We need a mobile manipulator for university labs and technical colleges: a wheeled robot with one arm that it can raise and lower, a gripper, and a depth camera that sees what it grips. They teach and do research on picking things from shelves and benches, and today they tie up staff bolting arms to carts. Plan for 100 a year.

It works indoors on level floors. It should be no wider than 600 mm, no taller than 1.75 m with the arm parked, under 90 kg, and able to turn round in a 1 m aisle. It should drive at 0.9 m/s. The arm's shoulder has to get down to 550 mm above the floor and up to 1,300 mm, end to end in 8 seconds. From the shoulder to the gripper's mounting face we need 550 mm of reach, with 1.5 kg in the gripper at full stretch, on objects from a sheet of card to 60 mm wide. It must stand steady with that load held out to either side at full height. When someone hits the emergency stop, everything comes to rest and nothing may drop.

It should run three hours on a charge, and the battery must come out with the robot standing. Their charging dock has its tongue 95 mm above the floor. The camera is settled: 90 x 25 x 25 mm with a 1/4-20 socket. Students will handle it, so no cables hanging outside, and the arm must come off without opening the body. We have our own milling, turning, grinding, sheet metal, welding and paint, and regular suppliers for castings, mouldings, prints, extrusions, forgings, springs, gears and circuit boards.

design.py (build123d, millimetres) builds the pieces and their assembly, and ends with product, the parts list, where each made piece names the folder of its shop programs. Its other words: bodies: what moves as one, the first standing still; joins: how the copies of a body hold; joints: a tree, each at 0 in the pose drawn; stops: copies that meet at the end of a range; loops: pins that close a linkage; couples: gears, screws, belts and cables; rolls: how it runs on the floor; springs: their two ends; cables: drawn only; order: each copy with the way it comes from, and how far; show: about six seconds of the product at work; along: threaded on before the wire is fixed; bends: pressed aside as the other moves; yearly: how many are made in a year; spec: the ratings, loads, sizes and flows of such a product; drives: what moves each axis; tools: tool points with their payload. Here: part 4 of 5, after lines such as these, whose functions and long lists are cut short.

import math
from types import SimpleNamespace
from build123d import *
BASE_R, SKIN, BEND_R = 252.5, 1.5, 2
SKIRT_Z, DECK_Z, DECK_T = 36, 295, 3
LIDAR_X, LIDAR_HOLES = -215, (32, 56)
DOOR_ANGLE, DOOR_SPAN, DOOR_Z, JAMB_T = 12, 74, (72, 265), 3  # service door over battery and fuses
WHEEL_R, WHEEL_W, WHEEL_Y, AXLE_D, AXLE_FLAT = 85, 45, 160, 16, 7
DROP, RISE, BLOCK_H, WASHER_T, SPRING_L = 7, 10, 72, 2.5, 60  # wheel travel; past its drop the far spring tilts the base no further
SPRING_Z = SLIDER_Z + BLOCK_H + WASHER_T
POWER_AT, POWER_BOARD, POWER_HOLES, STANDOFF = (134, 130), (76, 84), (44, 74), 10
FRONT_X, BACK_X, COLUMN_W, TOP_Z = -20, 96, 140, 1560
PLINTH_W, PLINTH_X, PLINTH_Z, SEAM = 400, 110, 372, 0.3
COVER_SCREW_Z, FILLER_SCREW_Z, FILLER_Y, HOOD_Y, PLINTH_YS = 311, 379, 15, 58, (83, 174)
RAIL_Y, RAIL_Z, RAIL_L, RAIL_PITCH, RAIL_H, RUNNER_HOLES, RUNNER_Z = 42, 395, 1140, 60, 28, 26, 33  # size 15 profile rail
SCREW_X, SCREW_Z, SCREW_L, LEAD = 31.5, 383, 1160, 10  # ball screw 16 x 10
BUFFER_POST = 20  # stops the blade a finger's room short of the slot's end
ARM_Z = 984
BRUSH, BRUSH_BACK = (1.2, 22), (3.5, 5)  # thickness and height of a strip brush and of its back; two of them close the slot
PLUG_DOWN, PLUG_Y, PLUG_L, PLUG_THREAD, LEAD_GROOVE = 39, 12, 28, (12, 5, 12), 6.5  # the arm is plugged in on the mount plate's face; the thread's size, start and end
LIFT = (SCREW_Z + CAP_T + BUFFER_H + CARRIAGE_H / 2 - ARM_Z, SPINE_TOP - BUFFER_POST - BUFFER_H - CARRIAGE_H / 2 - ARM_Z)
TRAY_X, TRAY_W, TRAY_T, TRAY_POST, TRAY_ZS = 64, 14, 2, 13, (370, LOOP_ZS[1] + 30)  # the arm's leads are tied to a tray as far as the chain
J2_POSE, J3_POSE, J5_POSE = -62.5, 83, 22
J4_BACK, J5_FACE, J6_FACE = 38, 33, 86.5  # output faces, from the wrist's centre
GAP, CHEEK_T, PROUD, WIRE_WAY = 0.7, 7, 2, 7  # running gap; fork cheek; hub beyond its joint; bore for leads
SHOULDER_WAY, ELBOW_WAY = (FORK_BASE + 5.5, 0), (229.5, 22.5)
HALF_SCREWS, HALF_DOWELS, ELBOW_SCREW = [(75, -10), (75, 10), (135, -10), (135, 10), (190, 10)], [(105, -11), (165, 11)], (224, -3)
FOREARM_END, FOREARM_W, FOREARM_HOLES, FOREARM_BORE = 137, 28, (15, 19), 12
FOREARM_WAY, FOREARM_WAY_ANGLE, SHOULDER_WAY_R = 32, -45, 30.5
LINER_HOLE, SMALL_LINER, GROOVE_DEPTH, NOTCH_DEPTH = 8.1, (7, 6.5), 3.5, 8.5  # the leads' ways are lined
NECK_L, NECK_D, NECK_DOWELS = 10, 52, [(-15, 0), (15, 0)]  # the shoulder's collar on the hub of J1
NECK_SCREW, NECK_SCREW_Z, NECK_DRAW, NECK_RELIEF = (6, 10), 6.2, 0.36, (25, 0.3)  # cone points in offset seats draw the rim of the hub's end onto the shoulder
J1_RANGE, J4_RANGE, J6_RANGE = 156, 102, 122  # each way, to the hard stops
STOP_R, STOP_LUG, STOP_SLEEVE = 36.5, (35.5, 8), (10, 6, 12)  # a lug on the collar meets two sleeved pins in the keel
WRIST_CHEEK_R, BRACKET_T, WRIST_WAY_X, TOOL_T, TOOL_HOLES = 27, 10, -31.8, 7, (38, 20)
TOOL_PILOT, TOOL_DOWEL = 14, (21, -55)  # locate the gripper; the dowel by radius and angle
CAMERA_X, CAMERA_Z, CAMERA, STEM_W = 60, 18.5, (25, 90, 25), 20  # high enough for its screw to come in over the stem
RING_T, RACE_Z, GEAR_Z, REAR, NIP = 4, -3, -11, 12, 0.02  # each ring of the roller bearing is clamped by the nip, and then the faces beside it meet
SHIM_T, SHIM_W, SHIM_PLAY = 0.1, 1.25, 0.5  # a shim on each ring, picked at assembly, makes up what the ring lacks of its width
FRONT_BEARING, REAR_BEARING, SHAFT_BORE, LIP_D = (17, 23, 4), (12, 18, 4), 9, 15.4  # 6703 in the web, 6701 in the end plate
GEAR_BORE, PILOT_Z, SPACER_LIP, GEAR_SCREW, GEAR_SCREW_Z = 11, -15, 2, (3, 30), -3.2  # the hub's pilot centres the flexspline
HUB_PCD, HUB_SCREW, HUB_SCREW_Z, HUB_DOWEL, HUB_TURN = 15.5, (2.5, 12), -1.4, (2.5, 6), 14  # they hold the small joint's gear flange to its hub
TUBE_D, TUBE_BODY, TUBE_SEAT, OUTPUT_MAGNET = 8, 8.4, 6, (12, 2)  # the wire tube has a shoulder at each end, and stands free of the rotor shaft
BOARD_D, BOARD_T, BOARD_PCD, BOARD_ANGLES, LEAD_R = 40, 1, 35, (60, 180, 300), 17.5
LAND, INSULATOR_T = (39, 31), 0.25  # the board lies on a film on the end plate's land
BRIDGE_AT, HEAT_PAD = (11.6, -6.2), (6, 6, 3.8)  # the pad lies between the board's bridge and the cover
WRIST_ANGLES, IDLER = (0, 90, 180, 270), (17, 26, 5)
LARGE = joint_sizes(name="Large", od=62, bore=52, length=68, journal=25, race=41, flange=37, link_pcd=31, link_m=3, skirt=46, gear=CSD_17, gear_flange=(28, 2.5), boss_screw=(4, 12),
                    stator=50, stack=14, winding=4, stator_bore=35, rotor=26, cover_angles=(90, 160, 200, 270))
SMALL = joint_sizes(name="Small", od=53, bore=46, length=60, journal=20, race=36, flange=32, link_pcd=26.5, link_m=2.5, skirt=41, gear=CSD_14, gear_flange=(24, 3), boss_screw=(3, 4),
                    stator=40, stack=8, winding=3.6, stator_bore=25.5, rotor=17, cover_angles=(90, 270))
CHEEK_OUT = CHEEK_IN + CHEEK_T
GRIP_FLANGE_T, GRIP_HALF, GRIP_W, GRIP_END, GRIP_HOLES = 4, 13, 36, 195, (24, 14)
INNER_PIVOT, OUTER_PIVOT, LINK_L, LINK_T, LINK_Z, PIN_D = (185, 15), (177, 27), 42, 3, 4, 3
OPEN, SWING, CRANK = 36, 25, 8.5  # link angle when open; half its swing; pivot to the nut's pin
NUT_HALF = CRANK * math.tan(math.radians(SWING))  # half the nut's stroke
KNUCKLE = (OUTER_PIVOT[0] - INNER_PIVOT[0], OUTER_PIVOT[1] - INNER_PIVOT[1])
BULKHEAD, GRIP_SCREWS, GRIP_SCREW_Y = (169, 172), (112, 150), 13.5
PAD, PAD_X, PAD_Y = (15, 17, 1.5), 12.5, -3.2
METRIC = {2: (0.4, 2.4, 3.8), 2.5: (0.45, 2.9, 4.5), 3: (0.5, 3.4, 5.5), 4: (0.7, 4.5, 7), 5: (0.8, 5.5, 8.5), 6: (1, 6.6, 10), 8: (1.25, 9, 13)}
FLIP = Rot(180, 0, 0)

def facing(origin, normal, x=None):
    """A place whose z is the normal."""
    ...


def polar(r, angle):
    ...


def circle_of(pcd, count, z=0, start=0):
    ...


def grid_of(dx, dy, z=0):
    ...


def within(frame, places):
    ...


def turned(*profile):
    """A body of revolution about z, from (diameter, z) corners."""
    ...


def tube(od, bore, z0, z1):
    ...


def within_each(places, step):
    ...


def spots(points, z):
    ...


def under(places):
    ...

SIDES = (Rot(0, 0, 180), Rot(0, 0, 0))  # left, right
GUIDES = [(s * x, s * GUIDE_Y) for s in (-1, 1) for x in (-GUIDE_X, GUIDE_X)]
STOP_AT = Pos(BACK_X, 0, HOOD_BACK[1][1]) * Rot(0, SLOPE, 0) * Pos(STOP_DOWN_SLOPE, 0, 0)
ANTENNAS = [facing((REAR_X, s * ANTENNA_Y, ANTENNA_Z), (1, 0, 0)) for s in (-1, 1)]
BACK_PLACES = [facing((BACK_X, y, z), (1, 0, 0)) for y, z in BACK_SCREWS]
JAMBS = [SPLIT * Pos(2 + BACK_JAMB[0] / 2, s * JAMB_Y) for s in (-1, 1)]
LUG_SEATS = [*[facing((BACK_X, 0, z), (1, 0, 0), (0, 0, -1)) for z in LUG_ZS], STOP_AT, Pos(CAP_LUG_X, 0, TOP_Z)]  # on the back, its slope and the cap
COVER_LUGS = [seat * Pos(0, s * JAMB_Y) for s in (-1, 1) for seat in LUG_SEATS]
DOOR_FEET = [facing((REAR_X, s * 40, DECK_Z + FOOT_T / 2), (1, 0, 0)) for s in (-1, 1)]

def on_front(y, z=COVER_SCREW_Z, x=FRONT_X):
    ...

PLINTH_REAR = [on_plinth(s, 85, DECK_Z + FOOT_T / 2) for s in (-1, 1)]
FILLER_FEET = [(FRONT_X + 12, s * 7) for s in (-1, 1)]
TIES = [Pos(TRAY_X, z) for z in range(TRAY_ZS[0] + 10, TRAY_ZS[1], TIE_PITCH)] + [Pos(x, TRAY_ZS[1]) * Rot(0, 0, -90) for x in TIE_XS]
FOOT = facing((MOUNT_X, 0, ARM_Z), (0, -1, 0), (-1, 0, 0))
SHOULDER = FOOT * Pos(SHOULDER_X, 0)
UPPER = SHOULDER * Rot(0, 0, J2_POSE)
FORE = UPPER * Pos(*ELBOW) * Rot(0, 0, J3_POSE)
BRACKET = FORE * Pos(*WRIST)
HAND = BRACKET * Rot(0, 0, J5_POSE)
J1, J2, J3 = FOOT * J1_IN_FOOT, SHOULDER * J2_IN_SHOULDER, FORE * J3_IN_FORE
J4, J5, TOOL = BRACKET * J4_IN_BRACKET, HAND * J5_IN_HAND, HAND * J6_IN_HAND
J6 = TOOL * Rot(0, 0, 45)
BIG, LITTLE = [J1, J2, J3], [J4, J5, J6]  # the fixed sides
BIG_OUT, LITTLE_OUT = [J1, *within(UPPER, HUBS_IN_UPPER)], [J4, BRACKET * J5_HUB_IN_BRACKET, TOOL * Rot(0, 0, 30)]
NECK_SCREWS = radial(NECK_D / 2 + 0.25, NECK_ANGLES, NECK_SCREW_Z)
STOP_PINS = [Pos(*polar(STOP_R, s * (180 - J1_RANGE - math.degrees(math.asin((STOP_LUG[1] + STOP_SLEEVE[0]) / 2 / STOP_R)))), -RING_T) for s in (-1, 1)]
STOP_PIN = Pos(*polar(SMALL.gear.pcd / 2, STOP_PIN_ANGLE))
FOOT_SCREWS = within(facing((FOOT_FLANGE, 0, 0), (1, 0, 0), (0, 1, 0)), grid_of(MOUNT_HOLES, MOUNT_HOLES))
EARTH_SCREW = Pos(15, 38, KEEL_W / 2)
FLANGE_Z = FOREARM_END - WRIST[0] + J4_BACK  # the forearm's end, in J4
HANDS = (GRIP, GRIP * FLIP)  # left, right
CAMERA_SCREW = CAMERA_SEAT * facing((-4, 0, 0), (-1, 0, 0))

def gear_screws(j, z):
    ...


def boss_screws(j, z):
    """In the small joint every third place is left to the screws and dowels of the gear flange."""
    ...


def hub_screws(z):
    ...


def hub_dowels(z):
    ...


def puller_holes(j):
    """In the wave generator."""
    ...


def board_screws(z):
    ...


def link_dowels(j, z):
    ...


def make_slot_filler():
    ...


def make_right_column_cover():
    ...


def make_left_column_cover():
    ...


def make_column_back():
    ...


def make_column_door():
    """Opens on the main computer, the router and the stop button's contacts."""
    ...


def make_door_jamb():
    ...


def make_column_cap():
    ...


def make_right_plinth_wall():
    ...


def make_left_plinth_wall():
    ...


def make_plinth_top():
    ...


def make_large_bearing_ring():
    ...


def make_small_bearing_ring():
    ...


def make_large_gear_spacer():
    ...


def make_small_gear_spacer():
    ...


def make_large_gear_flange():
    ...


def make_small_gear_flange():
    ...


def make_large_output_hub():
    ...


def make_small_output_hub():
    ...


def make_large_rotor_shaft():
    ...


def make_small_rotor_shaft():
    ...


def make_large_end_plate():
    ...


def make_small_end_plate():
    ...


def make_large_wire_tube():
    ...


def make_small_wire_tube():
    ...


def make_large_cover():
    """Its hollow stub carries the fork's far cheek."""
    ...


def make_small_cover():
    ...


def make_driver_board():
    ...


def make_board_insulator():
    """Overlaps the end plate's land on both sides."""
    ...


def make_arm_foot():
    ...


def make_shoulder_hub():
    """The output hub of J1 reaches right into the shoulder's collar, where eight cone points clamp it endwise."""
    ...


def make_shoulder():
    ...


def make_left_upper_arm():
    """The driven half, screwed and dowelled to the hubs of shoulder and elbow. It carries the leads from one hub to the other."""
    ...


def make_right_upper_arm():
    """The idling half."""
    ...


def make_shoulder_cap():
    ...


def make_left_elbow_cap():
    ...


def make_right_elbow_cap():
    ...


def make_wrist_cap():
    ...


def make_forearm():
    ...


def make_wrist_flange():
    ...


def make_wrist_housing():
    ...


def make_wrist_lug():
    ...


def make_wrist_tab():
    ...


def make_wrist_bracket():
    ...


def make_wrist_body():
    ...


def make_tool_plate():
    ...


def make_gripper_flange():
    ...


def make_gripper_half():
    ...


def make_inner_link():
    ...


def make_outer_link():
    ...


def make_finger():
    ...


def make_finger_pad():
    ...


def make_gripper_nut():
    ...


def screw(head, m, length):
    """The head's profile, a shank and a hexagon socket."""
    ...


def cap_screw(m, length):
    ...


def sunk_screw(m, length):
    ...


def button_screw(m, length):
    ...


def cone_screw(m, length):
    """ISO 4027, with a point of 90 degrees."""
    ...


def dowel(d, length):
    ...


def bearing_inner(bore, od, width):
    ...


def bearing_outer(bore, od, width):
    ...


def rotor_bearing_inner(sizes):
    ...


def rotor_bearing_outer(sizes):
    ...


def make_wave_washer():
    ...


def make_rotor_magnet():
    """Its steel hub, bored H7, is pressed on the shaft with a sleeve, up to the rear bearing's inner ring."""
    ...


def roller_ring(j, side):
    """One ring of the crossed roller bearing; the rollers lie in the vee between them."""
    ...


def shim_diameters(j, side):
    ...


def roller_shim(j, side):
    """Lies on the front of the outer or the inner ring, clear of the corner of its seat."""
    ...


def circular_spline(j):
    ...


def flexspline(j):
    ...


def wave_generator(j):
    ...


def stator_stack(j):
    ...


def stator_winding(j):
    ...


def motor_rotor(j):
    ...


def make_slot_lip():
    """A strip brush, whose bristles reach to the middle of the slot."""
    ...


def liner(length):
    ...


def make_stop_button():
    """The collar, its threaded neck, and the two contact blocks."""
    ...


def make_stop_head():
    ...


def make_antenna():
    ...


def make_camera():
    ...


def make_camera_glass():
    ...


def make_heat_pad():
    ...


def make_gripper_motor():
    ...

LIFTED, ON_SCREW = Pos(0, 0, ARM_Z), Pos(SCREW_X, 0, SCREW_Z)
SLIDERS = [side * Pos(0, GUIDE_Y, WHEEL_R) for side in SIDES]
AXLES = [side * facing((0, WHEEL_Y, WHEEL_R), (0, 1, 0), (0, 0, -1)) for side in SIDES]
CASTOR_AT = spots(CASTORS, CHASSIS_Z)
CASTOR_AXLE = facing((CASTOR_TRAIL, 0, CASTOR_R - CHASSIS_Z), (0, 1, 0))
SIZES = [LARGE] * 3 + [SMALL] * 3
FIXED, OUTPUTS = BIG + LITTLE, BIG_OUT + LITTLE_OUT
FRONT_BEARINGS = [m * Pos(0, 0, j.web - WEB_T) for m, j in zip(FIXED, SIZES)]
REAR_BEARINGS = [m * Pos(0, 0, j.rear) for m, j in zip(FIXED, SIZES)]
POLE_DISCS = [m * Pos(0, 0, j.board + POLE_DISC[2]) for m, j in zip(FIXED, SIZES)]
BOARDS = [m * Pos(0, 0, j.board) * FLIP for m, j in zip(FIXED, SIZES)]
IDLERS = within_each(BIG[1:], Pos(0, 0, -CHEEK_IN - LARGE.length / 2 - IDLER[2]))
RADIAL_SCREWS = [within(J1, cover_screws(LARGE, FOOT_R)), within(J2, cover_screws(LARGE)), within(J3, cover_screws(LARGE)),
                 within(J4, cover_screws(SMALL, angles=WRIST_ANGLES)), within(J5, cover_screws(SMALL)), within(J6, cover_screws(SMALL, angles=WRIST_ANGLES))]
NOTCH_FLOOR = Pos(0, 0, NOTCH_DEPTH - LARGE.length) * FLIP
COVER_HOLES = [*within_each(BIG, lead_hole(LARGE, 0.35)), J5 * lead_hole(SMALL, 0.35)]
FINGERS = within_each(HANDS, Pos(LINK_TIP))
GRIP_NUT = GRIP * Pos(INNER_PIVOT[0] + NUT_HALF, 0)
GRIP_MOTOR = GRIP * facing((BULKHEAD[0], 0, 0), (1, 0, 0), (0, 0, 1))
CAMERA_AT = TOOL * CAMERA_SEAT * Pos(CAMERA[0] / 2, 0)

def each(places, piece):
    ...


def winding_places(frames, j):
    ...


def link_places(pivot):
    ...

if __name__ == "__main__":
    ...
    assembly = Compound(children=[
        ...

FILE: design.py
        Pos() * make_slot_filler(),  # Slot filler-1
        *each(under(spots(FILLER_FEET, DECK_Z)), sunk_screw(3, 16)),  # Filler screw
        Pos() * make_left_column_cover(),  # Left column cover-1
        Pos() * make_right_column_cover(),  # Right column cover-1
        Pos() * make_column_back(),  # Column back-1
        *each([JAMBS[0] * Pos(0, 0, -SKIN) * FLIP, JAMBS[1] * Pos(0, 0, -SKIN - JAMB_T)], make_door_jamb()),  # Door jamb
        *each([p * (Pos(0, 0, -SKIN - JAMB_T) if p.position.Y > 0 else Pos(0, 0, -SKIN) * FLIP) for p in COVER_LUGS], make_door_jamb()),  # Cover lug
        Pos() * make_column_door(),  # Column door-1
        Pos(0, 0, TOP_Z - SKIN) * make_column_cap(),  # Column cap-1
        *each(within(Pos(FRONT_X + SKIN + BRUSH_BACK[0] / 2, 0), SIDES), make_slot_lip()),  # Slot lip
        STOP_AT * make_stop_button(),  # Stop button-1
        STOP_AT * make_stop_head(),  # Stop button head-1
        *each(ANTENNAS, make_antenna()),  # Antenna
        *each(ANTENNAS, tube(9, 6.35, -SKIN - 2, -SKIN)),  # Antenna nut
        Pos() * make_left_plinth_wall(),  # Left plinth wall-1
        Pos() * make_right_plinth_wall(),  # Right plinth wall-1
        *each([Pos(0, 0, PLINTH_Z) * FLIP, Pos(0, 0, PLINTH_Z - SKIN)], make_plinth_top()),  # Plinth top
        *each([on_front(s * y, z) for s in (-1, 1) for y, z in ((FILLER_Y, FILLER_SCREW_Z), *((y, COVER_SCREW_Z) for y in (FILLER_Y, HOOD_Y, *PLINTH_YS)))], button_screw(3, 8)),  # Front screw
        *each(BACK_PLACES + DOOR_FEET + PLINTH_REAR, button_screw(3, 8)),  # Back screw
        *each(JAMBS + COVER_LUGS, button_screw(3, 5)),  # Jamb screw
        FOOT * make_arm_foot(),  # Arm foot-1
        *each(within(FOOT, FOOT_SCREWS), cap_screw(5, 14)),  # Arm foot screw
        FOOT * EARTH_SCREW * button_screw(4, 5),  # Earth screw-1
        *each(within(J1 * Pos(0, 0, -12), STOP_PINS), dowel(6, 24)),  # Stop pin
        *each(within(J1, STOP_PINS), tube(*STOP_SLEEVE[:2], 0, STOP_SLEEVE[2])),  # Stop sleeve
        *each(BIG, make_large_bearing_ring()),  # Large bearing ring
        J1 * make_shoulder_hub(),  # Shoulder hub-1
        *each(BIG_OUT[1:], make_large_output_hub()),  # Large output hub
        *each(BIG_OUT, make_large_wire_tube()),  # Large wire tube
        *each(BIG_OUT, tube(*SMALL_LINER, LARGE.tail, PROUD)),  # Large tube liner
        *each(BIG, roller_ring(LARGE, 1)),  # Large roller bearing outer
        *each(BIG_OUT, roller_ring(LARGE, -1)),  # Large roller bearing inner
        *each(BIG, roller_shim(LARGE, 1)),  # Large outer shim
        *each(BIG_OUT, roller_shim(LARGE, -1)),  # Large inner shim
        *each(BIG, make_large_gear_spacer()),  # Large gear spacer
        *each(BIG_OUT, make_large_gear_flange()),  # Large gear flange
        *each(BIG, circular_spline(LARGE)),  # Large circular spline
        *each(BIG_OUT, flexspline(LARGE)),  # Large flexspline
        *each(BIG, wave_generator(LARGE)),  # Large wave generator
        *each(BIG, make_large_rotor_shaft()),  # Large rotor shaft
        *each(BIG, motor_rotor(LARGE)),  # Large rotor
        *each(BIG, stator_stack(LARGE)),  # Large stator
        *each(winding_places(BIG, LARGE), stator_winding(LARGE)),  # Large winding
        *each(BIG, make_large_end_plate()),  # Large end plate
        *each(BIG, make_large_cover()),  # Large cover
        *each([m * p for m in BIG for p in gear_screws(LARGE, GEAR_SCREW_Z)], cap_screw(*GEAR_SCREW)),  # Large gear screw
        *each([m * p for m in BIG_OUT for p in under(boss_screws(LARGE, LARGE.face - LARGE.gear.boss[1]))], cap_screw(*LARGE.boss_screw)),  # Large boss screw
        *each([m * p for m in BIG_OUT[1:] for p in circle_of(LARGE.link_pcd, 6, GAP + CHEEK_T)], sunk_screw(LARGE.link_m, 10)),  # Large link screw
        *each(LITTLE, make_small_bearing_ring()),  # Small bearing ring
        *each(LITTLE_OUT, make_small_output_hub()),  # Small output hub
        *each(LITTLE_OUT, make_small_wire_tube()),  # Small wire tube
        *each(LITTLE_OUT, tube(*SMALL_LINER, SMALL.tail, PROUD)),  # Small tube liner
        *each(LITTLE, roller_ring(SMALL, 1)),  # Small roller bearing outer
        *each(LITTLE_OUT, roller_ring(SMALL, -1)),  # Small roller bearing inner
        *each(LITTLE, roller_shim(SMALL, 1)),  # Small outer shim
        *each(LITTLE_OUT, roller_shim(SMALL, -1)),  # Small inner shim
        *each(LITTLE, make_small_gear_spacer()),  # Small gear spacer
        *each(LITTLE_OUT, make_small_gear_flange()),  # Small gear flange
        *each(LITTLE, circular_spline(SMALL)),  # Small circular spline
        *each(LITTLE_OUT, flexspline(SMALL)),  # Small flexspline
        *each(LITTLE, wave_generator(SMALL)),  # Small wave generator
        *each(LITTLE, make_small_rotor_shaft()),  # Small rotor shaft
        *each(LITTLE, motor_rotor(SMALL)),  # Small rotor
        *each(LITTLE, stator_stack(SMALL)),  # Small stator
        *each(winding_places(LITTLE, SMALL), stator_winding(SMALL)),  # Small winding
        *each(LITTLE, make_small_end_plate()),  # Small end plate
        J5 * make_small_cover(),  # Small cover-1
        *each([m * p for m in LITTLE for p in gear_screws(SMALL, GEAR_SCREW_Z)], cap_screw(*GEAR_SCREW)),  # Small gear screw
        *each([m * p for m in LITTLE_OUT for p in under(boss_screws(SMALL, SMALL.face - SMALL.gear.boss[1]))], cap_screw(*SMALL.boss_screw)),  # Small boss screw
        *each([m * p for m in LITTLE_OUT for p in hub_screws(HUB_SCREW_Z)], cap_screw(*HUB_SCREW)),  # Small hub screw
        *each([m * p for m in LITTLE_OUT for p in hub_dowels(SMALL.face + 0.2)], dowel(*HUB_DOWEL)),  # Small hub dowel
        *each(within(J4, circle_of(SMALL.link_pcd, 6, GAP + BRACKET_T)), sunk_screw(SMALL.link_m, 12)),  # Bracket screw
        *each([m * p for m, t in zip(LITTLE_OUT[1:], (CHEEK_T, TOOL_T)) for p in circle_of(SMALL.link_pcd, 6, GAP + t)], sunk_screw(SMALL.link_m, 10)),  # Small link screw
        *each([m * p for m, j in zip(OUTPUTS[1:], SIZES[1:]) for p in link_dowels(j, RACE_Z + 0.7)], dowel(3, 8)),  # Link dowel
        *each([m * STOP_PIN * Pos(0, 0, -5.7) for m in (J4, J6)], dowel(3, 8)),  # Wrist stop pin
        *each(FRONT_BEARINGS, rotor_bearing_inner(FRONT_BEARING)),  # Front bearing inner
        *each(FRONT_BEARINGS, rotor_bearing_outer(FRONT_BEARING)),  # Front bearing outer
        *each(REAR_BEARINGS, rotor_bearing_inner(REAR_BEARING)),  # Rotor bearing inner
        *each(REAR_BEARINGS, rotor_bearing_outer(REAR_BEARING)),  # Rotor bearing outer
        *each(within_each(FRONT_BEARINGS, Pos(0, 0, FRONT_BEARING[2])), make_wave_washer()),  # Wave washer
        *each(POLE_DISCS, make_rotor_magnet()),  # Rotor magnet
        *each([m * Pos(0, 0, j.tail) for m, j in zip(OUTPUTS, SIZES)], tube(OUTPUT_MAGNET[0], TUBE_D + 0.05, 0, OUTPUT_MAGNET[1])),  # Output magnet
        *each(within_each(BOARDS, Pos(0, 0, -INSULATOR_T)), make_board_insulator()),  # Board insulator
        *each(BOARDS, make_driver_board()),  # Driver board
        *each([b * p for b in BOARDS for p in board_screws(BOARD_T)], cap_screw(2, 5)),  # Board screw
        *each(within_each(BOARDS[:3], Pos(*BRIDGE_AT, BOARD_T + 1)), make_heat_pad()),  # Heat pad
        *each(RADIAL_SCREWS[0], sunk_screw(2.5, 10)),  # Foot cover screw
        *each(RADIAL_SCREWS[1] + RADIAL_SCREWS[2], sunk_screw(2.5, 8)),  # Cover screw
        *each(sum(RADIAL_SCREWS[3:], []), sunk_screw(2.5, 6)),  # Wrist screw
        *each(COVER_HOLES[:3], tube(*SMALL_LINER, -3.4, 0)),  # Cover liner
        COVER_HOLES[3] * tube(*SMALL_LINER, -2.4, 0),  # Small cover liner-1
        J2 * Pos(SHOULDER_WAY_R, 0) * NOTCH_FLOOR * liner(11.5),  # Shoulder liner-1
        *each(within(UPPER, spots([SHOULDER_WAY, ELBOW_WAY], CHEEK_OUT - GROOVE_DEPTH)), liner(23.5)),  # Upper arm liner
        J3 * Pos(FOREARM_WAY, 0) * NOTCH_FLOOR * liner(19.5),  # Forearm liner-1
        BRACKET * Pos(WRIST_WAY_X, 0, J5_FACE + GAP + CHEEK_T - GROOVE_DEPTH) * tube(*SMALL_LINER, -28, 0),  # Wrist liner-1
        J4 * tube(11.9, 11, FLANGE_Z - 1.8, -SMALL.length),  # Wrist flange liner-1
        TOOL * Pos(0, 0, GAP + TOOL_T) * turned((0, 2), (7, 2), (7, -1.5), (9.9, -1.5), (9.9, GRIP_FLANGE_T), (0, GRIP_FLANGE_T)),  # Gripper socket-1
        TOOL * Pos(*polar(*TOOL_DOWEL), GAP + TOOL_T - 4.5) * dowel(3, 8),  # Tool dowel-1
        *each(within(J1, spots(NECK_DOWELS, GAP + NECK_L - 7)), dowel(4, 12)),  # Neck dowel
        SHOULDER * make_shoulder(),  # Shoulder-1
        *each(within(J1, NECK_SCREWS), cone_screw(*NECK_SCREW)),  # Neck screw
        UPPER * make_left_upper_arm(),  # Left upper arm-1
        UPPER * make_right_upper_arm(),  # Right upper arm-1
        *each(within(UPPER, spots(HALF_DOWELS, -6)), dowel(3, 12)),  # Arm dowel
        *each(within(UPPER, under(spots(HALF_SCREWS, -8))), cap_screw(3, 16)),  # Upper arm screw
        UPPER * Pos(*ELBOW_SCREW, 12) * cap_screw(3, 20),  # Elbow screw-1
        *each(IDLERS, bearing_inner(*IDLER)),  # Idler bearing inner
        *each(IDLERS, bearing_outer(*IDLER)),  # Idler bearing outer
        *each([UPPER * turn * Pos(0, 0, CHEEK_OUT) for turn in (Pos(), FLIP)], make_shoulder_cap()),  # Shoulder cap
        UPPER * Pos(0, 0, CHEEK_OUT) * make_left_elbow_cap(),  # Left elbow cap-1
        UPPER * Pos(0, 0, -CHEEK_OUT) * make_right_elbow_cap(),  # Right elbow cap-1
        FORE * make_forearm(),  # Forearm-1
        J4 * make_wrist_flange(),  # Wrist flange-1
        *each(within(J4, grid_of(*FOREARM_HOLES, -SMALL.length)), sunk_screw(3, 16)),  # Wrist flange screw
        *each([J4, J6], make_wrist_housing()),  # Wrist housing
        J4 * make_wrist_lug(),  # Wrist lug-1
        TOOL * Pos(0, 0, -SMALL.length) * make_wrist_tab(),  # Wrist tab-1
        BRACKET * make_wrist_bracket(),  # Wrist bracket-1
        BRACKET * Pos(0, 0, J5_FACE + GAP + CHEEK_T) * make_wrist_cap(),  # Wrist cap-1
        HAND * make_wrist_body(),  # Wrist body-1
        TOOL * make_tool_plate(),  # Tool plate-1
        CAMERA_AT * make_camera(),  # Camera-1
        CAMERA_AT * Pos(0, 0, CAMERA[2] / 2) * make_camera_glass(),  # Camera front-1
        TOOL * CAMERA_SCREW * screw([(0, 3.2), (8.7, 3.2), (9.5, 2.8), (9.5, 0), (6.35, 0)], 6.35, 9.5),  # Camera screw-1
        TOOL * Pos(0, 0, GAP + TOOL_T) * make_gripper_flange(),  # Gripper flange-1
        *each(within(TOOL, grid_of(*TOOL_HOLES, GAP + TOOL_T + GRIP_FLANGE_T)), cap_screw(3, 8)),  # Tool screw
        *each(within(TOOL, under(grid_of(*GRIP_HOLES[::-1], GAP + TOOL_T))), sunk_screw(3, 10)),  # Gripper flange screw
        *each(HANDS, make_gripper_half()),  # Gripper half
        *each([hand * Pos(x, GRIP_SCREW_Y, GRIP_HALF) for hand in HANDS for x in GRIP_SCREWS], sunk_screw(3, 20)),  # Gripper screw
        GRIP_MOTOR * make_gripper_motor(),  # Gripper motor-1
        GRIP_MOTOR * turned((0, -11.8), (4, -11.8), (4, 22.5), (0, 22.5)),  # Gripper spindle-1
        GRIP_NUT * make_gripper_nut(),  # Gripper nut-1
        *each([hand * Pos(INNER_PIVOT[0] + NUT_HALF, INNER_PIVOT[1] - CRANK, -7) for hand in HANDS], dowel(PIN_D, 14)),  # Nut pin
        *each(link_places(INNER_PIVOT), make_inner_link()),  # Inner link
        *each(link_places(OUTER_PIVOT), make_outer_link()),  # Outer link
        *each([hand * Pos(*pivot, -12) for hand in HANDS for pivot in (INNER_PIVOT, OUTER_PIVOT)], dowel(PIN_D, 24)),  # Pivot pin
        *each([finger * Pos(*at, -7) for finger in FINGERS for at in ((0, 0), KNUCKLE)], dowel(PIN_D, 14)),  # Finger pin
        *each(FINGERS, make_finger()),  # Finger
        *each(within_each(FINGERS, facing((PAD_X, PAD_Y, 0), (0, -1, 0), (1, 0, 0))), make_finger_pad()),  # Finger pad
    ])


# ---------------------------------------------------------------- product
def at(frame, x=0, y=0, z=0):
    return [round(v, 3) for v in (frame * Pos(x, y, z)).position]


def way(frame, x=0, y=0, z=1):
    return [round(v, 5) for v in (frame * Pos(x, y, z)).position - frame.position]


def nth(name, *numbers):
    return [f"{name}-{k}" for k in numbers]


def lot(name, count, index=0):
    return nth(name, *range(index * count + 1, (index + 1) * count + 1))


def ones(*names):
    return [f"{name}-1" for name in names]


def made(material, finish, *names):
    return {name: {"folder": name.lower().replace(" ", "_"), "material": material, "finish": finish} for name in names}


def bought(name, material, finish, grams, *threads):
    return {"bought": name, "material": material, "finish": finish, "grams": grams, **({"threads": list(threads)} if threads else {})}


def thread(d, pitch, z0, z1, male=False, place=Pos()):
    return {"male": male, "d": d, "pitch": pitch, "from": at(place, z=z0), "to": at(place, z=z1)}


def tapped(places, m, depth):
    return [thread(m, METRIC[m][0], 0, -depth, place=p) for p in places]


def unit(name, grams):
    return bought(name, "aluminium", "dark grey paint", grams)


def sleeve(size, grams):
    return bought(f"insulating sleeve {size}, nylon", "PA6", "black plastic", grams)


def shim(od, bore):
    grams = round(0.0079 * math.pi * (od - SHIM_W) * SHIM_W * SHIM_T, 2)
    return bought(f"bearing shim ring {bore:g} x {od:g} x {SHIM_T}, from a set of thicknesses up to 0.2", "stainless steel", "stainless steel", grams)


def joint_pieces(j, motor, motor_grams, reducer, reducer_grams, bearing, bearing_grams):
    size = j.name
    return {
        **made(ALLOY, SILVER, f"{size} bearing ring", f"{size} end plate"),
        **made("aluminium 7075-T6", "aluminium", f"{size} rotor shaft", f"{size} output hub", f"{size} gear spacer"),
        **made("steel C45", "blackened steel", f"{size} gear flange"),
        **made("stainless steel 304", "stainless steel", f"{size} wire tube"),
        **made(ALLOY, BLACK, f"{size} cover"),
        f"{size} stator": bought(motor, "laminated silicon steel", "steel", motor_grams[0]),
        f"{size} winding": bought(motor, "copper, potted", "copper", motor_grams[1] / 2),
        f"{size} rotor": bought(motor, "steel ring with neodymium magnets", "nickel", motor_grams[2]),
        f"{size} circular spline": bought(reducer, "cast iron", "grey steel", reducer_grams[0]),
        f"{size} flexspline": bought(reducer, "alloy steel", "bright steel", reducer_grams[1]),
        f"{size} wave generator": bought(reducer, "bearing steel", "bright steel", reducer_grams[2], *tapped(puller_holes(j), 3, j.gear.cam_width)),
        f"{size} tube liner": sleeve(f"7 x 6.5 x {PROUD - j.tail:.0f}", 0.4),
        f"{size} roller bearing outer": bought(bearing, "bearing steel", "ground steel", bearing_grams[0]),
        f"{size} roller bearing inner": bought(bearing, "bearing steel", "ground steel", bearing_grams[1]),
        f"{size} outer shim": shim(*shim_diameters(j, 1)),
        f"{size} inner shim": shim(*shim_diameters(j, -1)),
        f"{size} gear screw": {"bought": "ISO4762 M{}x{}".format(*GEAR_SCREW)},
        f"{size} boss screw": {"bought": "ISO4762 M{}x{}".format(*j.boss_screw)},
        f"{size} link screw": {"bought": f"ISO10642 M{j.link_m}x10"},
    }


ALLOY, SHEET = "aluminium 6061-T6", "aluminium 5052-H32"
WHITE, GREY, LINK_GREY, BLACK, SILVER = "#ececec paint", "#a2a2a2 paint", "#8e8e8e paint", "#262626 paint", "aluminium"
HUB_MOTOR = "brushless hub servo motor 170 x 45, 24 V 150 W, 6 N m, with encoder, 4 N m spring brake and polyurethane tyre"
CASTOR = "swivel castor for guided vehicles, 50 mm rubber wheel, 70 high, trail 15, 40 kg"
PROFILE_RAIL = "profile rail and carriage 15, standard, 1140 long, 11.4 kN"
BALL_SCREW = "ball screw and nut 16 x 10, thread 1160 long, 10.8 kN"
SERVO = "servo motor 60 mm, 24 V 200 W, 0.64 N m, with absolute encoder and 1.3 N m spring brake"
THRUST = "angular contact ball bearing 7001, 12 x 28 x 8"
STOP = "emergency stop mushroom button 40 mm, fluted, twist release, 2 NC"
DEPTH_CAMERA = "depth camera 90 x 25 x 25, GMSL2, powered over its coaxial lead, 12 V 0.3 A"
BEARING_6701, BEARING_6703 = "ball bearing 6701, 12 x 18 x 4, shielded", "ball bearing 6703, 17 x 23 x 4, sealed"
ENERGY_CHAIN = "energy chain 15 x 10, links open on the outside, bend radius 15, 550 long, with end fittings"
SPINDLE_DRIVE = "spindle gear motor 16 mm with M4 lead screw, 24 V 6 W, 400 N, with encoder and CAN driver"
STANDARD = {  # all screws but those of covers and doors are set with medium thread locker
    "ISO4762 M8x20": ["Post screw"], "ISO4762 M8x22": ["Foot bolt"], "ISO4762 M6x8": ["Castor screw"], "ISO4762 M6x16": ["Gusset screw"], "ISO4762 M6x65": ["Seat screw"],
    "ISO4762 M6x12": ["Guide screw"], "ISO4762 M2.5x12": ["Small hub screw"], "ISO7380 M3x6": ["Arm socket screw"], "ISO2338 2.5x6": ["Small hub dowel"],
    "ISO4762 M5x8": ["Strap screw"], "ISO4762 M5x10": ["Angle screw"], "ISO4762 M5x14": ["Arm foot screw"], "ISO4762 M5x16": ["Motor screw", "Axle screw"], "ISO4762 M5x20": ["Nut screw"],
    "ISO4762 M4x8": ["Computer screw", "Foot unit screw", "Base unit screw"], "ISO4762 M4x12": ["Lug screw"], "ISO4762 M4x16": ["Rail screw", "Runner screw"],
    "ISO4762 M4x20": ["Bar screw"], "ISO4762 M3x6": ["Power board screw", "Lidar screw"], "ISO4762 M3x8": ["Loop bracket screw", "Tool screw"],
    "ISO4762 M3x12": ["Sensor screw"], "ISO4762 M3x16": ["Upper arm screw"], "ISO4762 M3x20": ["Elbow screw"], "ISO4762 M2x5": ["Board screw"],
    "ISO7380 M3x5": ["Service door screw", "Jamb screw", "Chain guide screw"], "ISO7380 M3x8": ["Front screw", "Back screw", "Chain screw", "Tray screw"], "ISO7380 M4x5": ["Earth screw"],
    "ISO7380 M8x30": ["Head screw"], "ISO10642 M8x20": ["Top plate screw"], "ISO10642 M8x30": ["Spine screw"], "ISO10642 M6x20": ["Foot plate screw"], "ISO10642 M6x45": ["Blade screw"],
    "ISO10642 M4x14": ["Cap screw"], "ISO10642 M3x10": ["Gripper flange screw"], "ISO10642 M3x16": ["Filler screw", "Wrist flange screw"],
    "ISO10642 M3x20": ["Gripper screw"], "ISO10642 M2.5x6": ["Wrist screw"], "ISO10642 M2.5x8": ["Cover screw"], "ISO10642 M2.5x10": ["Foot cover screw"], "ISO10642 M2.5x12": ["Bracket screw"],
    "ISO2338 6x24": ["Stop pin"], "ISO2338 6x20": ["Foot dowel"], "ISO2338 6x16": ["Block dowel"], "ISO2338 4x12": ["Mount dowel", "Neck dowel"],
    "ISO2338 3x8": ["Link dowel", "Tool dowel", "Wrist stop pin"], "ISO2338 3x12": ["Arm dowel"], "ISO2338 3x14": ["Nut pin", "Finger pin"], "ISO2338 3x24": ["Pivot pin"],
    "ISO7089 M12": ["Spring washer"], "BEARING 6803": ["Idler bearing inner", "Idler bearing outer"],
    "BEARING 6000": ["Head bearing inner", "Head bearing outer"], "MAGNET 8x3": ["Hatch magnet"],
}
pieces = {
    **made("mild steel S235", "zinc steel", "Chassis plate", "Top plate"),
    **made("structural steel S355", "zinc steel", "Axle clamp"),
    **made("free-cutting steel 11SMnPb30", "zinc steel", "Deck post"),
    **made("hardened shaft steel", "ground steel", "Guide post"),
    **made("stainless steel 303", "stainless steel", "Shoulder hub"),
    **made("spring steel", "blackened steel", "Wheel spring"),
    **made("steel DC01", "zinc steel", "Stop angle", "Battery strap", "Loop bracket", "Chain guide", "Lead tray"),
    **made("steel DC01", WHITE, "Shell", "Gap floor", "Gap wall", "Gap roof", "Hatch", "Service door"),
    **made("mild steel S235", WHITE, "Shell lug", "Door frame"),
    **made("PA12", WHITE, "Upper panel", "Lower panel"),
    **made("PA12", "#262626 plastic", "Hatch frame", "Shoulder cap", "Left elbow cap", "Right elbow cap", "Wrist cap", "Wrist lug"),
    **made("PA12", LINK_GREY, "Wrist tab"),
    **made("PET", "#e6e2d6 plastic", "Board insulator"),
    **made("acrylic", "#505050 plastic", "Sensor window"),
    **made("FR4", "green plastic", "Power board", "Driver board"),
    **made(SHEET, "#8a8a8a paint", "Deck"),
    **made(SHEET, GREY, "Left column cover", "Right column cover", "Column back", "Column door", "Door jamb", "Column cap", "Left plinth wall", "Right plinth wall", "Plinth top"),
    "Cover lug": {"folder": "door_jamb", "material": SHEET, "finish": GREY},
    **made(ALLOY, GREY, "Slot filler"),
    **made("aluminium 6063-T6", SILVER, "Spine"),
    **made(ALLOY, SILVER, "Axle block", "Foot plate", "Gusset", "Bearing block", "Bearing cap", "Head plate", "Mount plate", "Cover bar", "Spring seat", "Tool plate"),
    **made("steel C45", "blackened steel", "Blade"),
    **made("rubber EPDM", "black rubber", "Finger pad"),
    **made(ALLOY, BLACK, "Carriage", "Arm foot", "Shoulder", "Wrist housing", "Wrist bracket", "Gripper half", "Finger"),
    **made("aluminium 7075-T6", BLACK, "Inner link", "Outer link"),
    **made(ALLOY, LINK_GREY, "Left upper arm", "Right upper arm", "Forearm", "Wrist flange", "Wrist body", "Gripper flange"),
    **made("brass C360", "brass", "Gripper nut"),
    **joint_pieces(LARGE, "frameless brushless motor 50 x 14, potted, 24 V, 0.42 N m, 6.5 A, 0.5 ohm", (69.3, 43, 48.8),
                   "strain wave reducer CSD-17-100-2A, flat component set, 100 to 1, 16 N m at 2000 rpm, 27 N m mean, 37 N m peak", (48, 12, 40),
                   "crossed roller bearing 25 x 41 x 8, sealed, 3.83 kN", (29, 21)),
    **joint_pieces(SMALL, "frameless brushless motor 40 x 8, potted, 24 V, 0.1 N m, 1.8 A", (29.5, 30, 22.4),
                   "strain wave reducer CSD-14-100-2A, flat component set, 100 to 1, 5.4 N m at 2000 rpm, 7.7 N m mean, 19 N m peak", (30, 7, 23),
                   "crossed roller bearing 20 x 36 x 8, sealed, 3.1 kN", (23.6, 16.4)),
    **{name: {"bought": part, "finish": "blackened steel"} if part.startswith(("ISO4762", "ISO7380", "ISO10642")) else {"bought": part} for part, names in STANDARD.items() for name in names},
    "Guide bush": bought("linear ball bush 12 x 21 x 30, standard, 410 N", "bearing steel", "ground steel", 42),
    "Neck screw": bought("set screw with cone point, ISO 4027 M6 x 10, 45H", "steel", "blackened steel", 1.4, thread(6, 1, -7.75, 0, True)),
    "Front bearing inner": bought(BEARING_6703, "bearing steel", "ground steel", 1.8),
    "Front bearing outer": bought(BEARING_6703, "bearing steel", "ground steel", 2.2),
    "Rotor bearing inner": bought(BEARING_6701, "bearing steel", "ground steel", 1.3),
    "Rotor bearing outer": bought(BEARING_6701, "bearing steel", "ground steel", 1.8),
    "Wave washer": {**bought("wave spring washer for bearing 6703, 22.7 x 19.5 x 0.4, 1.4 high when free, 60 N", "spring steel", "bright steel", 0.3), "flexible": True},
    "Heat pad": bought("self-adhesive thermal gap pad 6 x 6, 4.5 thick when free, 6 W/mK", "silicone", "#7f8fb0 rubber", 0.5),
    "Stop sleeve": bought("polyurethane buffer sleeve 10 x 6 x 12, 90 Shore A", "TPU", "black rubber", 0.7),
    "Slot lip": {**bought("self-adhesive strip brush 22 high, soft nylon bristles, 1100 long", "PA6", "black plastic", 35), "flexible": True},
    "Chain fixed end": bought(ENERGY_CHAIN, "PA6", "black plastic", 30),
    "Chain moving end": bought(ENERGY_CHAIN, "PA6", "black plastic", 30),
    "Arm socket": bought("keyed hybrid flange socket M12x1, for 2 x 15 A, a CAN pair and a coaxial lead", "PA6", "black plastic", 6, thread(PLUG_THREAD[0], 1, *PLUG_THREAD[1:], True)),
    "Arm plug": bought("keyed hybrid plug with coupling nut M12x1, for 2 x 15 A, a CAN pair and a coaxial lead", "PA6", "black plastic", 9, thread(PLUG_THREAD[0], 1, *PLUG_THREAD[1:])),
    "Cable tie": {**bought("cable tie 2.5 x 100, nylon, 80 N", "PA6", "black plastic", 0.3), "flexible": True},
    "Gripper socket": bought("keyed round socket 10 mm, 4 pins, 2 A", "PA6", "black plastic", 0.6),
    "Battery pad": bought("self-adhesive foam strip 30 x 6, 150 long", "foam", "black rubber", 4),
    "Loom grommet": bought("rubber grommet for a 32 mm hole, 10 mm panel", "rubber EPDM", "black rubber", 3),
    "Blade liner": sleeve("8 x 7 x 27", 0.4), "Shoulder liner": sleeve("8 x 7 x 11.5", 0.2), "Upper arm liner": sleeve("8 x 7 x 23.5", 0.3), "Forearm liner": sleeve("8 x 7 x 19.5", 0.3),
    "Wrist liner": sleeve("7 x 6.5 x 28", 0.2), "Cover liner": sleeve("7 x 6.5 x 3.4", 0.02), "Small cover liner": sleeve("7 x 6.5 x 2.4", 0.02),
    "Wrist flange liner": sleeve("12 x 11 x 11.8", 0.2),
    "Hub motor stator": bought(HUB_MOTOR, "steel", "steel", 2100),
    "Hub motor wheel": bought(HUB_MOTOR, "rubber", "black rubber", 1600),
    "Castor plate": bought(CASTOR, "zinc steel", "zinc steel", 86),
    "Castor fork": bought(CASTOR, "zinc steel", "zinc steel", 93),
    "Castor wheel": bought(CASTOR, "rubber", "black rubber", 33),
    "Battery": bought("LiFePO4 battery 25.6 V 30 Ah, 60 A, with protection board, fuse and thermistor", "ABS", "blue plastic", 7200),
    "Base computer": unit("navigation computer with inertial unit, 24 V 15 W", 400),
    "Wheel driver": unit("two-channel hub motor driver, 24 V, 2 x 15 A, 30 A peak, with brake outputs, quick stop and bumper inputs", 420),
    "Contactor": unit("DC contactor 60 A with precharge, coil 24 V", 240),
    "Surge clamp": unit("braking chopper with resistor, 31 V, 50 W, 600 W peak", 160),
    "Router": unit("wireless router and USB hub, 12 V 6 W", 250),
    "Lift drive": unit("servo drive 24 V, 12 A, 36 A peak, with brake output and quick stop input", 300),
    "Safety relay": unit("two-channel safety relay 24 V, with instant, delayed and signal outputs", 200),
    "Converter": unit("DC-DC converter 24 V to 12 V, 100 W", 200),
    "Arm relay": unit("force-guided relay 30 A, coil 24 V, with precharge", 90),
    "Main computer": bought("fanless AI computer with CAN and GMSL2, 12 V 40 W", "aluminium", "dark grey paint", 900),
    "Standoff": bought("hexagon standoff M3 x 10, male and female", "brass", "nickel", 2, thread(3, 0.5, -6, 0, True), thread(3, 0.5, STANDOFF, STANDOFF - 7)),
    "Tray post": bought("hexagon standoff M3 x 13, male and female", "brass", "nickel", 2.6, thread(3, 0.5, -6, 0, True), thread(3, 0.5, TRAY_POST, TRAY_POST - 7)),

    "Buffer post": bought("hexagon standoff M4 x 20, male and female", "brass", "nickel", 7, thread(4, 0.7, -8, 0, True), thread(4, 0.7, BUFFER_POST, BUFFER_POST - 7)),
    "Dock sensor": bought("infrared docking sensor, 5 V 0.1 A", "ABS", "black plastic", 20),
    "Dock contacts": bought("charging contact block, 30 V 10 A", "PA6", "black plastic", 70),
    "Lidar": bought("2D lidar, 24 V 4 W", "PC", "black plastic", 130, *tapped(under(grid_of(*LIDAR_HOLES)), 3, 6)),
    "Loudspeaker": bought("flat loudspeaker 36 mm, 8 ohm, 1 W", "steel", "black plastic", 9),
    "Main switch": bought("panel selector switch 22 mm, 2 positions, maintained, 24 V 10 A", "PA6", "black plastic", 45, thread(22, 1.5, -14, -0.5, True)),
    "Push button": bought("flush stainless push button 22 mm with plug, 24 V 5 A", "stainless steel", "#707070 paint", 25, thread(22, 1.5, -14, -0.5, True)),
    "Switch nut": bought("fixing ring M22x1.5", "brass", "nickel", 6, thread(22, 1.5, -3.5, 0)),
    "Socket": bought("keyed circular panel socket 16 mm, 4 pins, 10 A", "zinc", "black plastic", 12, thread(16, 1, -9, -0.5, True)),
    "Socket nut": bought("fixing ring M16x1", "brass", "nickel", 3, thread(16, 1, -3, 0)),
    "Bumper": bought("self-adhesive safety contact edge 15 x 16, 570 long, 24 V", "rubber EPDM", "#333333 rubber", 150),
    "Rail": bought(PROFILE_RAIL, "bearing steel", "ground steel", 1650),
    "Runner": bought(PROFILE_RAIL, "bearing steel", "ground steel", 180, *tapped(grid_of(RUNNER_HOLES, RUNNER_HOLES, RAIL_H), 4, 5)),
    "Lift sensor": bought("inductive proximity switch, flat, 24 V, NC", "PBT", "orange plastic", 15),
    "Thrust bearing inner": bought(THRUST, "bearing steel", "ground steel", 8),
    "Thrust bearing outer": bought(THRUST, "bearing steel", "ground steel", 13),
    "Ball screw": bought(BALL_SCREW, "bearing steel", "bright steel", 1720, thread(16, LEAD, 0, SCREW_L, True), thread(12, 1, -36, -22, True)),
    "Ball nut": bought(BALL_SCREW, "bearing steel", "grey steel", 241, thread(16, LEAD, -10, 47)),
    "Screw spacer": bought("spacer sleeve 12 x 16 x 6, ground", "steel", "ground steel", 4),
    "Lock nut": bought("bearing lock nut M12x1", "steel", "blackened steel", 12, thread(12, 1, -30, -22)),
    "Coupling": bought("clamp coupling 30 x 35, bores 14 and 10, 7 N m", "aluminium", "aluminium", 50),
    "Lift motor": bought(SERVO, "aluminium", "black paint", 1350),
    "Lift motor shaft": bought(SERVO, "steel", "bright steel", 105),
    "Buffer": bought("rubber buffer 15 x 20, stud M4", "rubber NR", "black rubber", 7, thread(4, 0.7, -5.5, 0, True)),
    "Stop button": bought(STOP, "PA6", "black plastic", 42, thread(22, 1.5, -13, -0.5, True)),
    "Stop button head": bought(STOP, "PA6", "#d01818 plastic", 14),
    "Antenna": bought("rod antenna 2.4 and 5 GHz, 195 long, on an SMA bulkhead", "ABS", "black plastic", 22, thread(6.35, 0.706, -9, -0.5, True)),
    "Antenna nut": bought("SMA bulkhead nut", "brass", "brass", 0.6, thread(6.35, 0.706, -SKIN - 2, -SKIN)),
    "Rotor magnet": bought("nonius encoder disc 29 x 1.5, 32 and 31 pole pairs, on a steel hub to press on 12", "steel", "blackened steel", 5),
    "Output magnet": bought("encoder ring magnet 12 x 8 x 2, diametric", "neodymium", "nickel", 0.9),
    "Camera": bought(DEPTH_CAMERA, "aluminium", "#c8c8c8 paint", 66, thread(6.35, 1.27, 0, -7, place=on_front(0, 0, -CAMERA[0] / 2))),
    "Camera front": bought(DEPTH_CAMERA, "glass", "#404040 plastic", 6),
    "Camera screw": bought("low head socket screw 1/4-20 x 3/8", "steel", "stainless steel", 3, thread(6.35, 1.27, -9.5, 0, True)),
    "Gripper motor": bought(SPINDLE_DRIVE, "steel", "steel", 55),
    "Gripper spindle": bought(SPINDLE_DRIVE, "stainless steel", "bright steel", 4, thread(4, 0.7, 0, 22.5, True)),
}

# The six joints: housing, the link that holds it, the link on its hub, range from this pose, speed.
# J1, J4 and J6 end at hard stops, so that their leads are never wound up; the controller stays 2 degrees short, and keeps the gripper off the column.
ARM = [("Arm foot-1", "carriage", "shoulder", (-J1_RANGE, J1_RANGE), 180), ("Shoulder-1", "shoulder", "upper arm", (-38, 157), 195), ("Forearm-1", "forearm", "upper arm", (-74, 101), 180),
       ("Wrist housing-1", "forearm", "wrist", (-J4_RANGE, J4_RANGE), 225), ("Wrist body-1", "hand", "wrist", (-70 - J5_POSE, 70 - J5_POSE), 225),
       ("Wrist housing-2", "hand", "tool", (-J6_RANGE, J6_RANGE), 225)]
HUBS = ["Shoulder hub-1", *lot("Large output hub", 2), *lot("Small output hub", 3)]
LINK_SCREWS = [lot("Neck screw", 8), lot("Large link screw", 6), lot("Large link screw", 6, 1), lot("Bracket screw", 6), lot("Small link screw", 6), lot("Small link screw", 6, 1)]
LINK_DOWELS = [lot("Neck dowel", 2), *[lot("Link dowel", 2, k) for k in range(5)]]
CHAIN = ["carriage", "shoulder", "upper arm", "forearm", "wrist", "hand", "tool"]
RATIO = 100
RATINGS = {"Large": (27, 36), "Small": (7, 10)}  # at 70 % the large motor gives 29 N m, and 36 at the driver's 8 A; its reducer bears 27 as a mean
RADIAL_NAMES = [lot("Foot cover screw", 4), lot("Cover screw", 4), lot("Cover screw", 4, 1), lot("Wrist screw", 4), nth("Wrist screw", 5, 6), nth("Wrist screw", 7, 8, 9, 10)]
X, Y, Z = [1, 0, 0], [0, 1, 0], [0, 0, 1]
FORWARD, LEFT, BELOW = [-1, 0, 0], [0, -1, 0], [0, 0, -1]


def put(copies, direction=None, travel=40):
    return {"put": copies if isinstance(copies, list) else [copies], **({"from": direction, "travel": travel} if direction else {})}


def one_by_one(copies, places, travel=20, sign=1):
    return [put(copy, way(place, z=sign), travel) for copy, place in zip(copies, places)]


def group(name, *steps):
    return {"group": name, "steps": list(steps)}


def hinge(name, on, moves, frame, **more):
    return {"name": name, "type": "hinge", "on": on, "moves": moves, "at": at(frame), "axis": way(frame), **more}


def slide(name, on, moves, point, axis, span):
    return {"name": name, "type": "slide", "on": on, "moves": moves, "at": point, "axis": axis, "range": list(span)}


bodies = {
    "base": [],
    "lift screw": ones("Ball screw", "Screw spacer", "Lock nut", "Coupling", "Lift motor shaft", "Head bearing inner") + lot("Thrust bearing inner", 2),
    "carriage": ones("Carriage", "Ball nut", "Blade", "Blade liner", "Mount plate", "Chain moving end", "Arm socket", "Arm plug", "Arm foot", "Earth screw", "Large cover", "Cover liner", "Heat pad")
    + lot("Runner", 4) + lot("Runner screw", 16) + lot("Nut screw", 6) + lot("Blade screw", 2) + lot("Chain screw", 2) + lot("Arm foot screw", 4) + lot("Mount dowel", 2)
    + lot("Stop pin", 2) + lot("Stop sleeve", 2) + lot("Arm socket screw", 2),
    "shoulder": ones("Shoulder", "Idler bearing inner", "Shoulder liner") + ["Large cover-2", "Cover liner-2", "Heat pad-2"],
    "upper arm": ones("Left upper arm", "Right upper arm", "Elbow screw", "Left elbow cap", "Right elbow cap") + lot("Arm dowel", 2) + lot("Upper arm screw", len(HALF_SCREWS))
    + lot("Idler bearing outer", 2) + lot("Shoulder cap", 2) + lot("Upper arm liner", 2),
    "forearm": ones("Forearm", "Wrist flange", "Wrist housing", "Wrist lug", "Forearm liner", "Wrist flange liner", "Wrist stop pin") + ["Large cover-3", "Idler bearing inner-2", "Cover liner-3", "Heat pad-3"]
    + lot("Wrist flange screw", 4),
    "wrist": ones("Wrist bracket", "Wrist cap", "Wrist liner"),
    "hand": ones("Wrist body", "Small cover", "Small cover liner", "Wrist tab") + ["Wrist housing-2", "Wrist stop pin-2"],
    "tool": ones("Tool plate", "Camera", "Camera front", "Camera screw", "Gripper flange", "Gripper socket", "Gripper motor", "Tool dowel") + lot("Tool screw", 4) + lot("Gripper flange screw", 4)
    + lot("Gripper half", 2) + lot("Gripper screw", 4),
    "grip nut": ones("Gripper nut") + lot("Nut pin", 2),
    "grip spindle": ones("Gripper spindle"),
}
joins = [
    *[["Shell-1", piece, "weld"] for piece in ones("Gap floor", "Gap roof", "Door frame") + lot("Shell lug", 6)],  # TIG, ground flush outside
    ["Gap wall-1", "Gap floor-1", "weld"], ["Gap wall-1", "Gap roof-1", "weld"],
    *[["Shell-1", piece, "glue"] for piece in ones("Upper panel", "Lower panel", "Hatch frame", "Bumper")],
    *[["Lower panel-1", piece, "glue"] for piece in ones("Sensor window", "Dock sensor", "Dock contacts")],
    *[["Gap wall-1", piece, "glue"] for piece in lot("Loudspeaker", 2)],
    *[join for magnet in lot("Hatch magnet", 2) for join in (["Hatch frame-1", magnet, "glue"], ["Hatch-1", magnet, "magnet"])],
    *[[post, "Chassis plate-1", "press"] for post in lot("Guide post", 4)],
    *[[tie, "Lead tray-1", "tie"] for tie in lot("Cable tie", len(TIES))],
    *[[pin, "Top plate-1", "press"] for pin in lot("Foot dowel", 2)],
    *[[pin, "Bearing block-1", "press"] for pin in lot("Block dowel", 2)],
    *[[pin, "Left upper arm-1", "press"] for pin in lot("Arm dowel", 2)],
    *[[pin, "Gripper nut-1", "press"] for pin in lot("Nut pin", 2)],
    ["Coupling-1", "Ball screw-1", "clamp"], ["Coupling-1", "Lift motor shaft-1", "clamp"], ["Head bearing inner-1", "Ball screw-1", "press"],
    ["Column back-1", "Column cap-1", "weld"],
    *[[f"{side} column cover-1", piece, "weld"] for k, side in enumerate(("Left", "Right")) for piece in lot("Door jamb", 1, k) + lot("Cover lug", len(LUG_SEATS), k)],
    *[[pin, "Mount plate-1", "press"] for pin in lot("Mount dowel", 2)],
    *[join for k in (1, 2) for join in ([f"Stop pin-{k}", "Arm foot-1", "press"], [f"Stop sleeve-{k}", f"Stop pin-{k}", "glue"])],
    ["Wrist stop pin-1", "Small bearing ring-1", "press"], ["Wrist stop pin-2", "Small bearing ring-3", "press"], ["Tool dowel-1", "Tool plate-1", "press"],
    ["Left plinth wall-1", "Plinth top-1", "weld"], ["Right plinth wall-1", "Plinth top-2", "weld"],
    *[[f"Idler bearing inner-{k}", f"Large cover-{k + 1}", "press"] for k in (1, 2)],
    ["Wrist lug-1", "Wrist housing-1", "glue"], ["Blade liner-1", "Blade-1", "glue"], ["Shoulder liner-1", "Shoulder-1", "glue"], ["Forearm liner-1", "Forearm-1", "glue"],
    ["Wrist liner-1", "Wrist bracket-1", "glue"], *[[f"Upper arm liner-{k}", "Left upper arm-1", "glue"] for k in (1, 2)],
    ["Wrist flange liner-1", "Wrist flange-1", "glue"], ["Gripper socket-1", "Gripper flange-1", "glue"], ["Wrist tab-1", "Wrist housing-2", "glue"],
    *[[f"{piece}-{k}", f"Large cover-{k}", "glue"] for piece in ("Heat pad", "Cover liner") for k in (1, 2, 3)], ["Small cover liner-1", "Small cover-1", "glue"],
    # Pads, brushes and caps stick on with double-sided tape, and peel off for service
    *[[f"Battery pad-{k}", f"Battery strap-{k}", "glue"] for k in (1, 2)],
    ["Left column cover-1", "Slot lip-1", "glue"], ["Right column cover-1", "Slot lip-2", "glue"],
    ["Shoulder cap-1", "Left upper arm-1", "glue"], ["Left elbow cap-1", "Left upper arm-1", "glue"],
    ["Shoulder cap-2", "Right upper arm-1", "glue"], ["Right elbow cap-1", "Right upper arm-1", "glue"],
    ["Wrist cap-1", "Wrist bracket-1", "glue"],
]
joints = [
    slide("lift", "base", "carriage", [SCREW_X, 0, ARM_Z], Z, LIFT),
    hinge("lift screw", "base", "lift screw", ON_SCREW),
]
couples = [{"follows": "lift screw", "drive": "lift", "ratio": -360 / LEAD, "between": ["Ball screw-1", "Ball nut-1"], "unit": True}]
drives = [{"joint": "lift", "by": ones("Lift motor", "Lift motor shaft"), "rated": 360, "peak": 1080, "speed": 150, "brake": True}]
stops = [{"joint": "lift", "at": LIFT[0], "between": ["Carriage-1", "Buffer-1"]}, {"joint": "lift", "at": LIFT[1], "between": ["Carriage-1", "Buffer-3"]}]
stops += [{"joint": "J1", "at": s * J1_RANGE, "between": ["Shoulder-1", sleeve]} for s, sleeve in zip((1, -1), nth("Stop sleeve", 1, 2))]
stops += [{"joint": "J4", "at": s * J4_RANGE, "between": ["Wrist bracket-1", "Wrist stop pin-1"]} for s in (-1, 1)]
stops += [{"joint": "J6", "at": s * J6_RANGE, "between": ["Tool plate-1", "Wrist stop pin-2"]} for s in (-1, 1)]
loops, springs, benches, closing = [], [], [], []

for k, side in enumerate(("left", "right")):
    slider, stator, wheel = f"Axle block-{k + 1}", f"Hub motor stator-{k + 1}", f"Hub motor wheel-{k + 1}"
    lower, upper = lot("Guide bush", 2, k), lot("Guide bush", 2, k + 2)
    bodies[f"{side} slider"] = [slider, stator, f"Axle clamp-{k + 1}"] + lower + upper + lot("Spring washer", 2, k) + lot("Axle screw", 4, k)
    bodies[f"{side} wheel"] = [wheel]
    joins += [[bush, slider, "glue"] for bush in lower + upper]  # retaining compound, which sets with the slider on its posts
    # On a level floor the wheel stays at 0; the travel below that is for dips.
    joints += [slide(f"{side} suspension", "base", f"{side} slider", at(SLIDERS[k]), Z, (-DROP, RISE)),
               {**hinge(f"{side} wheel", f"{side} slider", f"{side} wheel", AXLES[k] * Pos(0, 0, WHEEL_W / 2)), "axis": LEFT}]
    stops += [{"joint": f"{side} suspension", "at": -DROP, "between": [slider, "Chassis plate-1"]},
              {"joint": f"{side} suspension", "at": RISE, "between": [f"Spring washer-{2 * k + 1}", f"Spring seat-{2 * k + 1}"]}]
    springs += [{"copy": copy, "from": [f"{side} slider", [*spot, SPRING_Z]], "to": ["base", [*spot, SPRING_Z + SPRING_L]]} for copy, spot in zip(lot("Wheel spring", 2, k), GUIDES[2 * k:])]
    drives += [{"joint": f"{side} wheel", "by": [stator, wheel], "rated": 6, "peak": 15, "speed": 680, "brake": True}]
    benches += [group(f"{side} slider", put(slider), put(lower, BELOW), put(upper, Z)), group(f"strap {k + 1}", put(f"Battery strap-{k + 1}"), put(f"Battery pad-{k + 1}", BELOW, 100))]

    hand, finger, pad = HANDS[k], f"Finger-{k + 1}", f"Finger pad-{k + 1}"
    for row, (link, pivot) in enumerate((("Inner", INNER_PIVOT), ("Outer", OUTER_PIVOT))):
        name, plates, pins = f"{side} {link.lower()} link", lot(f"{link} link", 2, k), [f"Pivot pin-{2 * k + row + 1}", f"Finger pin-{2 * k + row + 1}"]
        bodies[name] = plates + pins
        joins += [[pin, plate, "press"] for pin in pins for plate in plates]
        joints += [hinge(name, "tool", name, hand * Pos(*pivot))]
    bodies[f"{side} finger"] = [finger, pad]
    joins += [[pad, finger, "glue"]]
    joints += [hinge(f"{side} finger", f"{side} inner link", f"{side} finger", FINGERS[k])]
    loops += [{"between": [f"{side} outer link", f"{side} finger"], "at": at(FINGERS[k], *KNUCKLE), "axis": way(hand)},
              {"between": [f"{side} inner link", "grip nut"], "type": "slot", "at": at(hand, INNER_PIVOT[0] + NUT_HALF, INNER_PIVOT[1] - CRANK), "axis": way(hand),
               "along": way(hand, *polar(1, SWING - 90), 0)}]
    benches += [group(f"{side} linkage", put(finger), put(pad, way(hand, 0, -1, 0)), put(lot("Finger pin", 2, k), way(hand)),
                      put([f"Inner link-{2 * k + 1}", f"Outer link-{2 * k + 1}"], way(hand, z=-1)), put([f"Inner link-{2 * k + 2}", f"Outer link-{2 * k + 2}"], way(hand)),
                      put(lot("Pivot pin", 2, k), way(hand)))]

for k, place in enumerate(CASTOR_AT, 1):
    bodies[f"castor {k}"], bodies[f"castor wheel {k}"] = [f"Castor fork-{k}"], [f"Castor wheel-{k}"]
    joints += [hinge(f"castor {k}", "base", f"castor {k}", place), hinge(f"castor wheel {k}", f"castor {k}", f"castor wheel {k}", place * CASTOR_AXLE)]
